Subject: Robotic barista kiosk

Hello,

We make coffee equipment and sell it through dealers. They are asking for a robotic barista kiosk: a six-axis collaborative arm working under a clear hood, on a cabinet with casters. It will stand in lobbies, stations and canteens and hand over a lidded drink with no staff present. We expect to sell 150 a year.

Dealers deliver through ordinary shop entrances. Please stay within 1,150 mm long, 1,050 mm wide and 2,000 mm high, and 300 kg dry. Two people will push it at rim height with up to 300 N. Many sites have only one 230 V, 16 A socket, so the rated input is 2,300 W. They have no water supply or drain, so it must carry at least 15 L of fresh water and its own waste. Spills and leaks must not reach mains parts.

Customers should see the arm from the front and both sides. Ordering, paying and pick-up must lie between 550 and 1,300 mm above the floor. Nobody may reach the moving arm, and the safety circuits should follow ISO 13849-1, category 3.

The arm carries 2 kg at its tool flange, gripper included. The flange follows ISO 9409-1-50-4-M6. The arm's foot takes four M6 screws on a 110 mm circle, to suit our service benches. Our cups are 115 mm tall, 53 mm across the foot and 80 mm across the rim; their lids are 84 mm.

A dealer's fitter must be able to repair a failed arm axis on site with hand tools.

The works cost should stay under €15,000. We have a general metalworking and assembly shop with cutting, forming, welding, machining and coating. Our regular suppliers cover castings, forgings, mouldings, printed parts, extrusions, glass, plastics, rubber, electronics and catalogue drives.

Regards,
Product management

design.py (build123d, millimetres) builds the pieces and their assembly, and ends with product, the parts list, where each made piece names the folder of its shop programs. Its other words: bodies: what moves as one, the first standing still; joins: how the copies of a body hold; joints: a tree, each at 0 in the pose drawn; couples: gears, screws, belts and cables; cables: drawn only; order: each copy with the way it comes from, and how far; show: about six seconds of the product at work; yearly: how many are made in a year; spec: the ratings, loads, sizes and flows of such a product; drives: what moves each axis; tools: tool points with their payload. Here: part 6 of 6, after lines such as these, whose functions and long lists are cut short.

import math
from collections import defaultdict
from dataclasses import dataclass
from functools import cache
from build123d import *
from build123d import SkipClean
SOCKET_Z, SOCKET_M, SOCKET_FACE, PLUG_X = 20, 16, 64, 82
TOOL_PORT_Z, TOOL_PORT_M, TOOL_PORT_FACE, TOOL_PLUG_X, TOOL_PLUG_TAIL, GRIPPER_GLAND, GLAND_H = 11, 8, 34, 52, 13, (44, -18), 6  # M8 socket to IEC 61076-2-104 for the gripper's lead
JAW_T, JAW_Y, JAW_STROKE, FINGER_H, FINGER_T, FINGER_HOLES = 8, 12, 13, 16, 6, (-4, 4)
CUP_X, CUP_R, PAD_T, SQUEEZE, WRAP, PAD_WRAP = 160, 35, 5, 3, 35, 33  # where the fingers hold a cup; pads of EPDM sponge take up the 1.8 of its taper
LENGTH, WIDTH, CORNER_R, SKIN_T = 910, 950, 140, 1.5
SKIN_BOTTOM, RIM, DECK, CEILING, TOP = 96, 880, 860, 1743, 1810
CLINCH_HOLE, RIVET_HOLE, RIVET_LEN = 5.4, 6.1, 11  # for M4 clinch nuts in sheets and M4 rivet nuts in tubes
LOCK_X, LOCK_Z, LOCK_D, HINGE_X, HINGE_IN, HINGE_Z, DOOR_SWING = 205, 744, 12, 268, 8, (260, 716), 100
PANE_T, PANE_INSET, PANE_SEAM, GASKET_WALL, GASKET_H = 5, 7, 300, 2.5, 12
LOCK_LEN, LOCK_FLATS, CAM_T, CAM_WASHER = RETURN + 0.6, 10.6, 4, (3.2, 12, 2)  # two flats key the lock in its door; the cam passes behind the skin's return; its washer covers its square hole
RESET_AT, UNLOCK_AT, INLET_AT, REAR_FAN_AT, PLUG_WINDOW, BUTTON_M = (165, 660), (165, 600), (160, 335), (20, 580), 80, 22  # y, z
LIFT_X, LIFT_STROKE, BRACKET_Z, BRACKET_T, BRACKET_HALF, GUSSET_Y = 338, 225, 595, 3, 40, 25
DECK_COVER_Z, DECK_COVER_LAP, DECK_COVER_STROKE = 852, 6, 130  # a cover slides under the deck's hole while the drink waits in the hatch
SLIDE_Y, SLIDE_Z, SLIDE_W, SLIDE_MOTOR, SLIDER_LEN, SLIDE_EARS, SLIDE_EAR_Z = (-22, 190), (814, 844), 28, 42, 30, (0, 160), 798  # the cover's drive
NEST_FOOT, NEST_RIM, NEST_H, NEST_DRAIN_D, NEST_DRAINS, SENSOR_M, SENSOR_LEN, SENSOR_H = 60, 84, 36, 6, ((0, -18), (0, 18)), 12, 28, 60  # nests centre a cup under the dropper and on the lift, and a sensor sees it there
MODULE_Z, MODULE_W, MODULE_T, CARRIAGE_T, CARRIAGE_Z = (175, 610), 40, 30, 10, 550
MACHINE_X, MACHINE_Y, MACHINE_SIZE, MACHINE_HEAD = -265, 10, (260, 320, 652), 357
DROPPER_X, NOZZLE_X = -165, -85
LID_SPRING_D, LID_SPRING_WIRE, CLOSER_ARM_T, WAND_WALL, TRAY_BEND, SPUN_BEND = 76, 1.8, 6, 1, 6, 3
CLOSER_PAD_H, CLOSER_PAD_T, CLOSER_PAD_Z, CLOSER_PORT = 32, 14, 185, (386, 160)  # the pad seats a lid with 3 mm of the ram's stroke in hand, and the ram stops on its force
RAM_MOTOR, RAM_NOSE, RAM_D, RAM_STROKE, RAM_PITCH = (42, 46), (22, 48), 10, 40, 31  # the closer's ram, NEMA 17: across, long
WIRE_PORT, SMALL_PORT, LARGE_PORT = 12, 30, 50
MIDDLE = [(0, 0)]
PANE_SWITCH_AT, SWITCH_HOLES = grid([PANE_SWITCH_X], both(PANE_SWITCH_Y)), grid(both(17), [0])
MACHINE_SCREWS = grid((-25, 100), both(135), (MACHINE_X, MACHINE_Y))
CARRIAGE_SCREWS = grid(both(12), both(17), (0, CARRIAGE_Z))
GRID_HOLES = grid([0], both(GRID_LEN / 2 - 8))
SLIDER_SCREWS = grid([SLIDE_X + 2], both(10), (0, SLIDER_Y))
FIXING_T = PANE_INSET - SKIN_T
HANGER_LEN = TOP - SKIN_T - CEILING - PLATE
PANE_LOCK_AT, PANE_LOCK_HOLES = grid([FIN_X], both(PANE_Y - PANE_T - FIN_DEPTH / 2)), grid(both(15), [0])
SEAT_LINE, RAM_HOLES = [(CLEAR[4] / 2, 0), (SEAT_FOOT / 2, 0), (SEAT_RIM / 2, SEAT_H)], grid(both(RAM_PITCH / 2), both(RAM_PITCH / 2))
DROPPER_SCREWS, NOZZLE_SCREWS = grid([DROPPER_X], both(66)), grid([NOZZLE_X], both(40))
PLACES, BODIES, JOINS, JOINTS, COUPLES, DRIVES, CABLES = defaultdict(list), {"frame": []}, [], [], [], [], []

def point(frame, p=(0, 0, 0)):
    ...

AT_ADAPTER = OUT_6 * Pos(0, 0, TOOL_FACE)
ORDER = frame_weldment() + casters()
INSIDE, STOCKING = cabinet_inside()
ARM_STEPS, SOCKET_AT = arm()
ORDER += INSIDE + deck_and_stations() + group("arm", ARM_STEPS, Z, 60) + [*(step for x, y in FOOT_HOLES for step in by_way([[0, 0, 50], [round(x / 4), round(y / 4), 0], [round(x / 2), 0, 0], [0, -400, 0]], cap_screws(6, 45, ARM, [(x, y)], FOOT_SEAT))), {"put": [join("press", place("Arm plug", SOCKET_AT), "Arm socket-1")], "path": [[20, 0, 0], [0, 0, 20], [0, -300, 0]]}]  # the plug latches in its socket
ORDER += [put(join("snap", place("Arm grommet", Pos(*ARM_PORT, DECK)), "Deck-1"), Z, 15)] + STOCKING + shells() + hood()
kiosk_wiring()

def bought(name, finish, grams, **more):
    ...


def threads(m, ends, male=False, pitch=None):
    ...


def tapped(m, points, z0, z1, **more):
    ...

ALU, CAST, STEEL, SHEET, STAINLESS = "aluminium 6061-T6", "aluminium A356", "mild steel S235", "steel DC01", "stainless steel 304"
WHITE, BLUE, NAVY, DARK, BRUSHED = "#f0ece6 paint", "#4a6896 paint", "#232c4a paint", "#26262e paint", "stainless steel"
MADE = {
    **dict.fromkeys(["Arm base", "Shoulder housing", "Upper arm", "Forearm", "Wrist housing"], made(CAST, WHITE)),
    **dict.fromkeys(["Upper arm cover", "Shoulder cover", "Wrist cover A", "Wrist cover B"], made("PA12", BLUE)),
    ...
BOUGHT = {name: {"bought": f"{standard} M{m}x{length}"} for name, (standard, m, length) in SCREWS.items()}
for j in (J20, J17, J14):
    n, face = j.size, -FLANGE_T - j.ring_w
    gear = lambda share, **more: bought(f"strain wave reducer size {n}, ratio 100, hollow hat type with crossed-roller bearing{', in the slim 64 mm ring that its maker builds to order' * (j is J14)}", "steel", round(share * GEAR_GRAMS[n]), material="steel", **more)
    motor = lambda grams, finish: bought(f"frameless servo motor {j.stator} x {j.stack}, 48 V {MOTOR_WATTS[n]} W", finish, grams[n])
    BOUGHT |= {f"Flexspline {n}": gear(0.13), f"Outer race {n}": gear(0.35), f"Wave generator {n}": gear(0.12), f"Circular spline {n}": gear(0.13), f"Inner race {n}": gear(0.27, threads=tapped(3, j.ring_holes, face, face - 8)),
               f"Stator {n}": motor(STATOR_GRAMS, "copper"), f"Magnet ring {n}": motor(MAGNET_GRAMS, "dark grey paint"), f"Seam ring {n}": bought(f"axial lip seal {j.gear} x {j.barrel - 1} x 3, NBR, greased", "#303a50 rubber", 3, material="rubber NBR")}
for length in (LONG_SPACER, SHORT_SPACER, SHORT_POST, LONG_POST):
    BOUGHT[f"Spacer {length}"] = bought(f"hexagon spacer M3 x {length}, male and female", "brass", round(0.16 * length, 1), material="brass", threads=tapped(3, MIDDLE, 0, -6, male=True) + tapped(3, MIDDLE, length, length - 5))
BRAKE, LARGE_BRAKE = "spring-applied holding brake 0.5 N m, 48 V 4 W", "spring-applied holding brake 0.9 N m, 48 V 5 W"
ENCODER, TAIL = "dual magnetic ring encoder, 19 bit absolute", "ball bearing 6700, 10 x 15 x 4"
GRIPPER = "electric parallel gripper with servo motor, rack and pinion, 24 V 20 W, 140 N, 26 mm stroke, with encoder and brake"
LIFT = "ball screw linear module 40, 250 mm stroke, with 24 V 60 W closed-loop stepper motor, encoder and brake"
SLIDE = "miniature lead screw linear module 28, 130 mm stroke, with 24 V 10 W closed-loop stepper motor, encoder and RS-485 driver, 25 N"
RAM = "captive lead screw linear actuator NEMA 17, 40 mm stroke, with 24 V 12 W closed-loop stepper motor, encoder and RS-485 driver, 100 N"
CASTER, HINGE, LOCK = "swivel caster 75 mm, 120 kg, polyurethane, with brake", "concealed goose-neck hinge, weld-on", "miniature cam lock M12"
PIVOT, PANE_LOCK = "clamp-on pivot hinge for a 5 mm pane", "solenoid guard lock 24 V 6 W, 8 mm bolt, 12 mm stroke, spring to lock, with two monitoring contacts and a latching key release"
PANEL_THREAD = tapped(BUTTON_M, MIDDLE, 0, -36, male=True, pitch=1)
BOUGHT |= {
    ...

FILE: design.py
    "Brake": bought(BRAKE, "blackened steel", 80), "Brake disc": bought(BRAKE, "steel", 12), "Large brake": bought(LARGE_BRAKE, "blackened steel", 150), "Large brake disc": bought(LARGE_BRAKE, "steel", 12),
    "Motor encoder ring": bought(ENCODER, "black plastic", 6), "Output encoder ring": bought(ENCODER, "black plastic", 2), "Encoder reader": bought(ENCODER, "green plastic", 4),
    "Flange dowel": {"bought": "ISO2338 3x10"}, "Foot dowel": {"bought": "ISO2338 5x16"}, "Tool dowel": {"bought": "ISO2338 6x12"}, "Insert": {"bought": "INSERT M3x4"}, "Clinch nut": {"bought": "CLINCH M4"},
    "Hardened clinch nut": {"bought": "CLINCH M4", "finish": BRUSHED, "material": "stainless steel 17-4PH"},  # the precipitation-hardened kind, for stainless sheet
    "Nut": {"bought": "ISO4032 M4"}, "Rivet nut": bought("knurled rivet nut M4 with a flush head", "zinc steel", 1.2, material="steel", threads=tapped(4, MIDDLE, -3.5, -RIVET_LEN)),
    "Pane pivot": bought(PIVOT, "blackened steel", 30), "Pane shoe": bought(PIVOT, "blackened steel", 18),
    "Pane switch": bought("coded safety switch with a 30 N magnetic latch and door stop, two channels, 24 V", "black plastic", 40, threads=tapped(4, SWITCH_HOLES, 0, 10)),
    "Pane lock": bought(PANE_LOCK, "black plastic", 160, threads=tapped(4, PANE_LOCK_HOLES, 0, 10)), "Pane bolt": bought(PANE_LOCK, "steel", 17),
    "Reset switch": bought("key switch 22 mm with spring return, 24 V", "blue plastic", 40, threads=PANEL_THREAD), "Unlock switch": bought("key switch 22 mm, two maintained positions, one make and two break contacts, 24 V", "black plastic", 45, threads=PANEL_THREAD),
    "Safety edge": bought("pressure-sensitive safety edge sensor 16 x 20, 24 V, self-adhesive, 164 long", "black rubber", 40, material="rubber EPDM"), "Shutter trim": bought("EPDM edge trim for 3 mm sheet, 127 long", "black rubber", 10, material="rubber EPDM"),
    "Cup sensor": bought("diffuse photoelectric sensor M12, 24 V, 100 mm range", "nickel", 18, threads=tapped(SENSOR_M, MIDDLE, 0, -SENSOR_LEN, male=True, pitch=1)),
    "Rod wiper": bought("snap-in rod wiper for a 16 mm rod and a 20 mm hole", "blue plastic", 1, material="TPU"), "Drip tray": bought("drop-in drip tray 184 x 130 with grid and drain spigot", BRUSHED, 380, material=STAINLESS),
    "Washer": bought("thick washer 4.3 x 12 x 1.6, DIN 7349", "zinc steel", 1.2, material="steel"), "Cam washer": bought("washer 3.2 x 12 x 2 for a cam lock", "zinc steel", 1.6, material="steel"),
    "Box seal": bought("self-adhesive foam strip 10 x 3, 560 long", "black rubber", 3, material="foam"), "Hatch relay": bought("safety relay 24 V for a light grid and a safety edge, three safety contacts, automatic restart", "yellow plastic", 180),
    "Light grid": bought("safety light grid sensor for fingers, sender or receiver, 24 V, 200 mm field", "yellow plastic", 115, threads=tapped(4, GRID_HOLES, 0, 10)),
    "Lead sleeve": bought("insulating cable sleeve 4 x 3.4 x 7", "white plastic", 0.1, material="nylon PA6"),
    "Tool socket": bought("panel socket M8, 8 poles, keyed, 24 V 1.5 A, with pigtail and plug", "nickel", 6, threads=tapped(TOOL_PORT_M, MIDDLE, 0, -8, male=True, pitch=1)),
    "Tool plug": bought("snap-locking angled plug M8, 8 poles, keyed, 24 V 1.5 A", "black plastic", 6),
    "Tool converter": bought("potted tool port module, 48 V to 24 V 1 A, CAN to RS-485", "black plastic", 10),
    "Gripper": bought(GRIPPER, "#b8b0b4 aluminium", 400), "Jaw": bought(GRIPPER, "steel", 28, threads=threads(3, [((JAW_T, 0, z), (0.5, 0, z)) for z in FINGER_HOLES])),
    "Arm socket": bought("push-pull panel socket M16, 4 poles, keyed, 48 V 15 A", "nickel", 18, threads=tapped(SOCKET_M, MIDDLE, 0, -7, male=True, pitch=1.5)),
    "Arm plug": bought("push-pull angled plug, 4 poles, keyed, 48 V 15 A", "black plastic", 30), "Arm grommet": bought("split cable grommet for an 8 mm cable and a 32 mm hole", "black rubber", 9, material="rubber EPDM"),
    "Deck kerb": bought("self-adhesive EPDM water dam strip 4 x 12, cut to length", "black rubber", 45, material="rubber EPDM"), "Floor kerb": bought("self-adhesive EPDM water dam strip 4 x 12, joined to a ring", "black rubber", 150, material="rubber EPDM"),
    "Post seal": bought("bead of food-grade silicone sealant", "grey rubber", 1, material="silicone"), "Sill seal": bought("self-adhesive closed-cell EPDM foam strip 15 x 6, 165 long", "black rubber", 2, material="foam"),
    "Pane fixing": bought("stainless point fixing M4 in a snap-in EPDM bush, for a 5 mm pane and a 12 mm hole", BRUSHED, 11, threads=tapped(4, MIDDLE, FIXING_T, -PANE_T)),
    "Breaker window": bought("snap-in window with a hinged clear flap for two DIN modules, IP65", "clear", 14, material="PC V0"),
    "Closer actuator": bought(RAM, "black paint", 400, threads=tapped(3, RAM_HOLES, 0, 6)), "Closer ram": bought(RAM, BRUSHED, 50, threads=tapped(6, MIDDLE, 0, 2 - CLOSER_PAD_T, male=True)),
    "Caster top": bought(CASTER, "zinc steel", 220), "Caster fork": bought(CASTER, "zinc steel", 200), "Caster wheel": bought(CASTER, "#55555c rubber", 130),
    "Hinge leaf": bought(HINGE, NAVY, 50, material=STEEL), "Hinge neck": bought(HINGE, NAVY, 75, material=STEEL),
    "Lock body": bought(LOCK, "chrome", 10, threads=tapped(LOCK_D, MIDDLE, 0, LOCK_LEN - 0.2, male=True, pitch=1)), "Lock barrel": bought(LOCK, "blackened steel", 6, threads=tapped(3, MIDDLE, LOCK_LEN + CAM_T - 0.2, LOCK_LEN - 5)), "Lock cam": bought("cam 70 x 20 x 4 for a cam lock", "zinc steel", 40),
    "Lock nut": bought("panel nut M12 x 1", "zinc steel", 4, threads=tapped(LOCK_D, MIDDLE, 0, 4, pitch=1)), "Panel nut": bought("panel nut M22 x 1", "black plastic", 2, threads=tapped(BUTTON_M, MIDDLE, 0, 4, pitch=1)),
    "Door switch": bought("coded magnetic safety switch, two channels, 24 V, self-adhesive", "red plastic", 30), "Door magnet": bought("coded magnet for a safety switch, self-adhesive", "red plastic", 10),
    "Stop button": bought("emergency stop button 22 mm, two channels, 24 V", "red plastic", 60, threads=PANEL_THREAD),
    "Isolator": bought("rotary mains switch 230 V 20 A, two poles", "red plastic", 90, threads=PANEL_THREAD), "Mains inlet": bought("locking mains inlet 230 V 16 A with earth", "black plastic", 30, threads=PANEL_THREAD),
    "Arm controller": bought("six-axis arm controller 48 V 12 W, CAN, with brake chopper", "aluminium", 1300), "Computer": bought("fanless computer 24 V 25 W with network modem", "black paint", 900),
    "Arm supply": bought("enclosed power supply 230 V to 48 V 12.5 A, 600 W, with current limit, fuse and fan", "aluminium", 950), "Control supply": bought("enclosed power supply 230 V to 24 V 8 A, 200 W, with fuse", "aluminium", 550),
    "DIN rail": bought("DIN rail 35 x 7.5, 540 long", "zinc steel", 185), "Earth lug": bought("earth ring terminal M4 with toothed lock washer", "brass", 0.5),
    "Earth stud": bought("earth weld stud M4 with ring terminal, toothed lock washer and nut", BRUSHED, 6, material=STAINLESS),
    **{f"Bush {hole}": bought(f"snap-in cable bush for a {hole} mm hole", "black plastic", hole / 10, material="nylon PA6") for hole in (WIRE_PORT, SMALL_PORT, LARGE_PORT)},
    "Leakage breaker": bought("leakage circuit breaker 230 V 16 A 30 mA", "light grey plastic", 220), "Terminal block": bought("terminal block 230 V 24 A, 12 poles", "light grey plastic", 150),
    "IO module": bought("input and output controller 24 V, 16 inputs, 16 relay outputs of 2 A", "dark grey plastic", 300), "Lift driver": bought("closed-loop stepper driver 24 V 3 A", "black plastic", 180),
    "Safety relay": bought("safety relay 24 V, two channels, monitored manual reset, feedback loop, two instant and two delayed contacts", "yellow plastic", 230),
    **dict.fromkeys(["Contactor", "Second contactor"], bought("contactor 48 V 25 A, three poles, with 24 V coil and two mirror contacts", "light grey plastic", 380)),
    "Heater contactor": bought("contactor 230 V 20 A, two poles, with 24 V coil and two mirror contacts", "light grey plastic", 140), "Inrush limiter": bought("precharge module 48 V 16 A, 10 ohm with bypass", "light grey plastic", 110),
    "Lift module": bought(LIFT, "aluminium", 1700), "Lift carriage": bought(LIFT, "aluminium", 150, threads=tapped(4, CARRIAGE_SCREWS, MODULE_T + CARRIAGE_T, MODULE_T + 1)),
    "Cover slide": bought(SLIDE, "aluminium", 420), "Cover carriage": bought(SLIDE, "aluminium", 30, threads=tapped(4, SLIDER_SCREWS, DECK_COVER_Z, SLIDE_Z[1])),
    "Syrup pump": bought("peristaltic pump 24 V 8 W", "white plastic", 220), "Water pump": bought("diaphragm water pump 24 V 30 W, 3 bar, with pressure switch and flow meter", "black plastic", 700),
    "Water filter": bought("water filter cartridge with head", "blue plastic", 1400), "Refrigerator": bought("compressor milk refrigerator 230 V 60 W with thermostat, 4 L vessel, level sensor and 20 mm feet", "black paint", 14000),
    "Water tank": bought("water canister 20 L with float switch", "white plastic", 1300, material="HDPE"), "Waste tank": bought("waste canister 15 L with float switch", "dark grey plastic", 1050, material="HDPE"),
    "Syrup bottle": bought("syrup bottle 0.75 L", "#a86a28 plastic", 130, prop=True), "Paper cup": bought("paper cup 10 oz with an 80 mm rim", "white paint", 11, prop=True), "Lid stack": bought("stack of 40 domed lids for 80 mm cups", "white plastic", 130, prop=True),
    "Coffee machine": bought("bean-to-cup coffee machine 230 V 1450 W with grinder, milk frother, thermostat and thermal fuse", "#3a3840 paint", 26000, threads=tapped(6, [(x - MACHINE_X, y - MACHINE_Y) for x, y in MACHINE_SCREWS], 0, 14)),
    "Cup dropper": bought("automatic cup dropper 24 V 6 W with tube", "black plastic", 850, threads=tapped(4, [(x - DROPPER_X, y) for x, y in DROPPER_SCREWS], 0, 10)),
    "Syrup nozzles": bought("three-way syrup nozzle block", "black plastic", 120, threads=tapped(4, [(x - NOZZLE_X, y) for x, y in NOZZLE_SCREWS], 0, -10)),
    "Touch screen": bought("panel-mount touch screen 15.6 inch, 24 V 12 W", "black plastic", 1900), "Payment reader": bought("card and code payment reader, USB", "black plastic", 280),
    "Light strip": bought("self-adhesive LED strip with diffuser, 24 V 4 W", "#7fb4ff plastic", 25), "Downlight": bought("recessed LED downlight 24 V 5 W, warm white, with spring clips", "#ffe9cf plastic", 90),
    "Lid spring": bought(f"stainless compression spring {LID_SPRING_WIRE} x {LID_SPRING_D}, 9 coils, free length 300", BRUSHED, 51, material=STAINLESS),
    "Fan": bought("fan 80 x 25, 24 V 2 W", "black plastic", 80), "Hanger": bought("hexagon spacer M4, female at both ends", "zinc steel", 25, threads=tapped(4, MIDDLE, 0, 12) + tapped(4, MIDDLE, HANGER_LEN, HANGER_LEN - 12)),
    "Pane channel": bought("EPDM glazing channel for 5 mm panes, cut to length", "black rubber", 110, material="rubber EPDM"),
}


def pose(seconds, *angles, **more):
    return {"move": {**dict(zip(("base", "shoulder", "elbow", "wrist 1", "wrist 2", "wrist 3"), angles)), **more}, "seconds": seconds}


OPEN, GRIP, SHUT, CLEARED = {"left jaw": JAW_STROKE}, {"left jaw": SQUEEZE}, {"deck cover": DECK_COVER_STROKE}, {"deck cover": 0}
SHOW = [
    pose(1.2, 90, -37, -8, 29, 25, 10, lift=-LIFT_STROKE, **OPEN),  # the finished drink goes down to the hatch
    pose(0.9, 92, -98, -36, 62, 0, 2, **SHUT), pose(0.4, 111, -102, -43, 59, 0, 21), pose(0.3, **GRIP), pose(0.2, 111, -99, -48, 51, 0, 21), pose(0.4, 92, -95, -41, 55, 0, 2),  # lifts the next cup from its nest
    pose(1.1, 105, -46, 44, 90, 0, 17), pose(0.4, 137, -49, 41, 90, 0, 47), {"light": True, "seconds": 0.4}, pose(0.4, 105, -46, 44, 90, 0, 17),  # holds it under the outlet
    pose(1.1, 96, -67, 38, 105, 0, 116), pose(0.4, 95, -91, 38, 129, 0, 150), pose(0.3, 84, -93, 23, 116, 0, 139), pose(0.2, 84, -96, 22, 118, 0, 139), pose(0.3, **OPEN),  # sets it in the closer's seat
    pose(1.1, 95, -91, 38, 129, 0, 150, closer=RAM_STROKE, **CLEARED), pose(0.4, 96, -67, 38, 105, 0, 116),  # the ram presses its lid on
    pose(1.2, 90, -37, -8, 29, 25, 10, lift=0, closer=0),
]

product = {
    "name": "Robotic barista kiosk with a six-axis collaborative arm",
    "yearly": 150,
    "pieces": {**{name: {"folder": name.lower().replace(" ", "_"), **how} for name, how in MADE.items()}, **BOUGHT},
    "bodies": BODIES,
    "joins": JOINS,
    "joints": JOINTS,
    "couples": COUPLES,
    "drives": DRIVES,
    "tools": [{"on": "Tool flange-1", "at": point(AT_ADAPTER), "payload_kg": 2}],  # at the flange, so with the gripper's 0.6 kg
    "cables": CABLES,
    "order": ORDER,
    "show": SHOW,
    "spec": {"grams": 250000, "size": [1020, WIDTH, TOP], "volts": 230, "watts": 2300, "mates": [["Tool flange-1", "PCD 50"], ["Arm base-1", "PCD 110"]]},
}
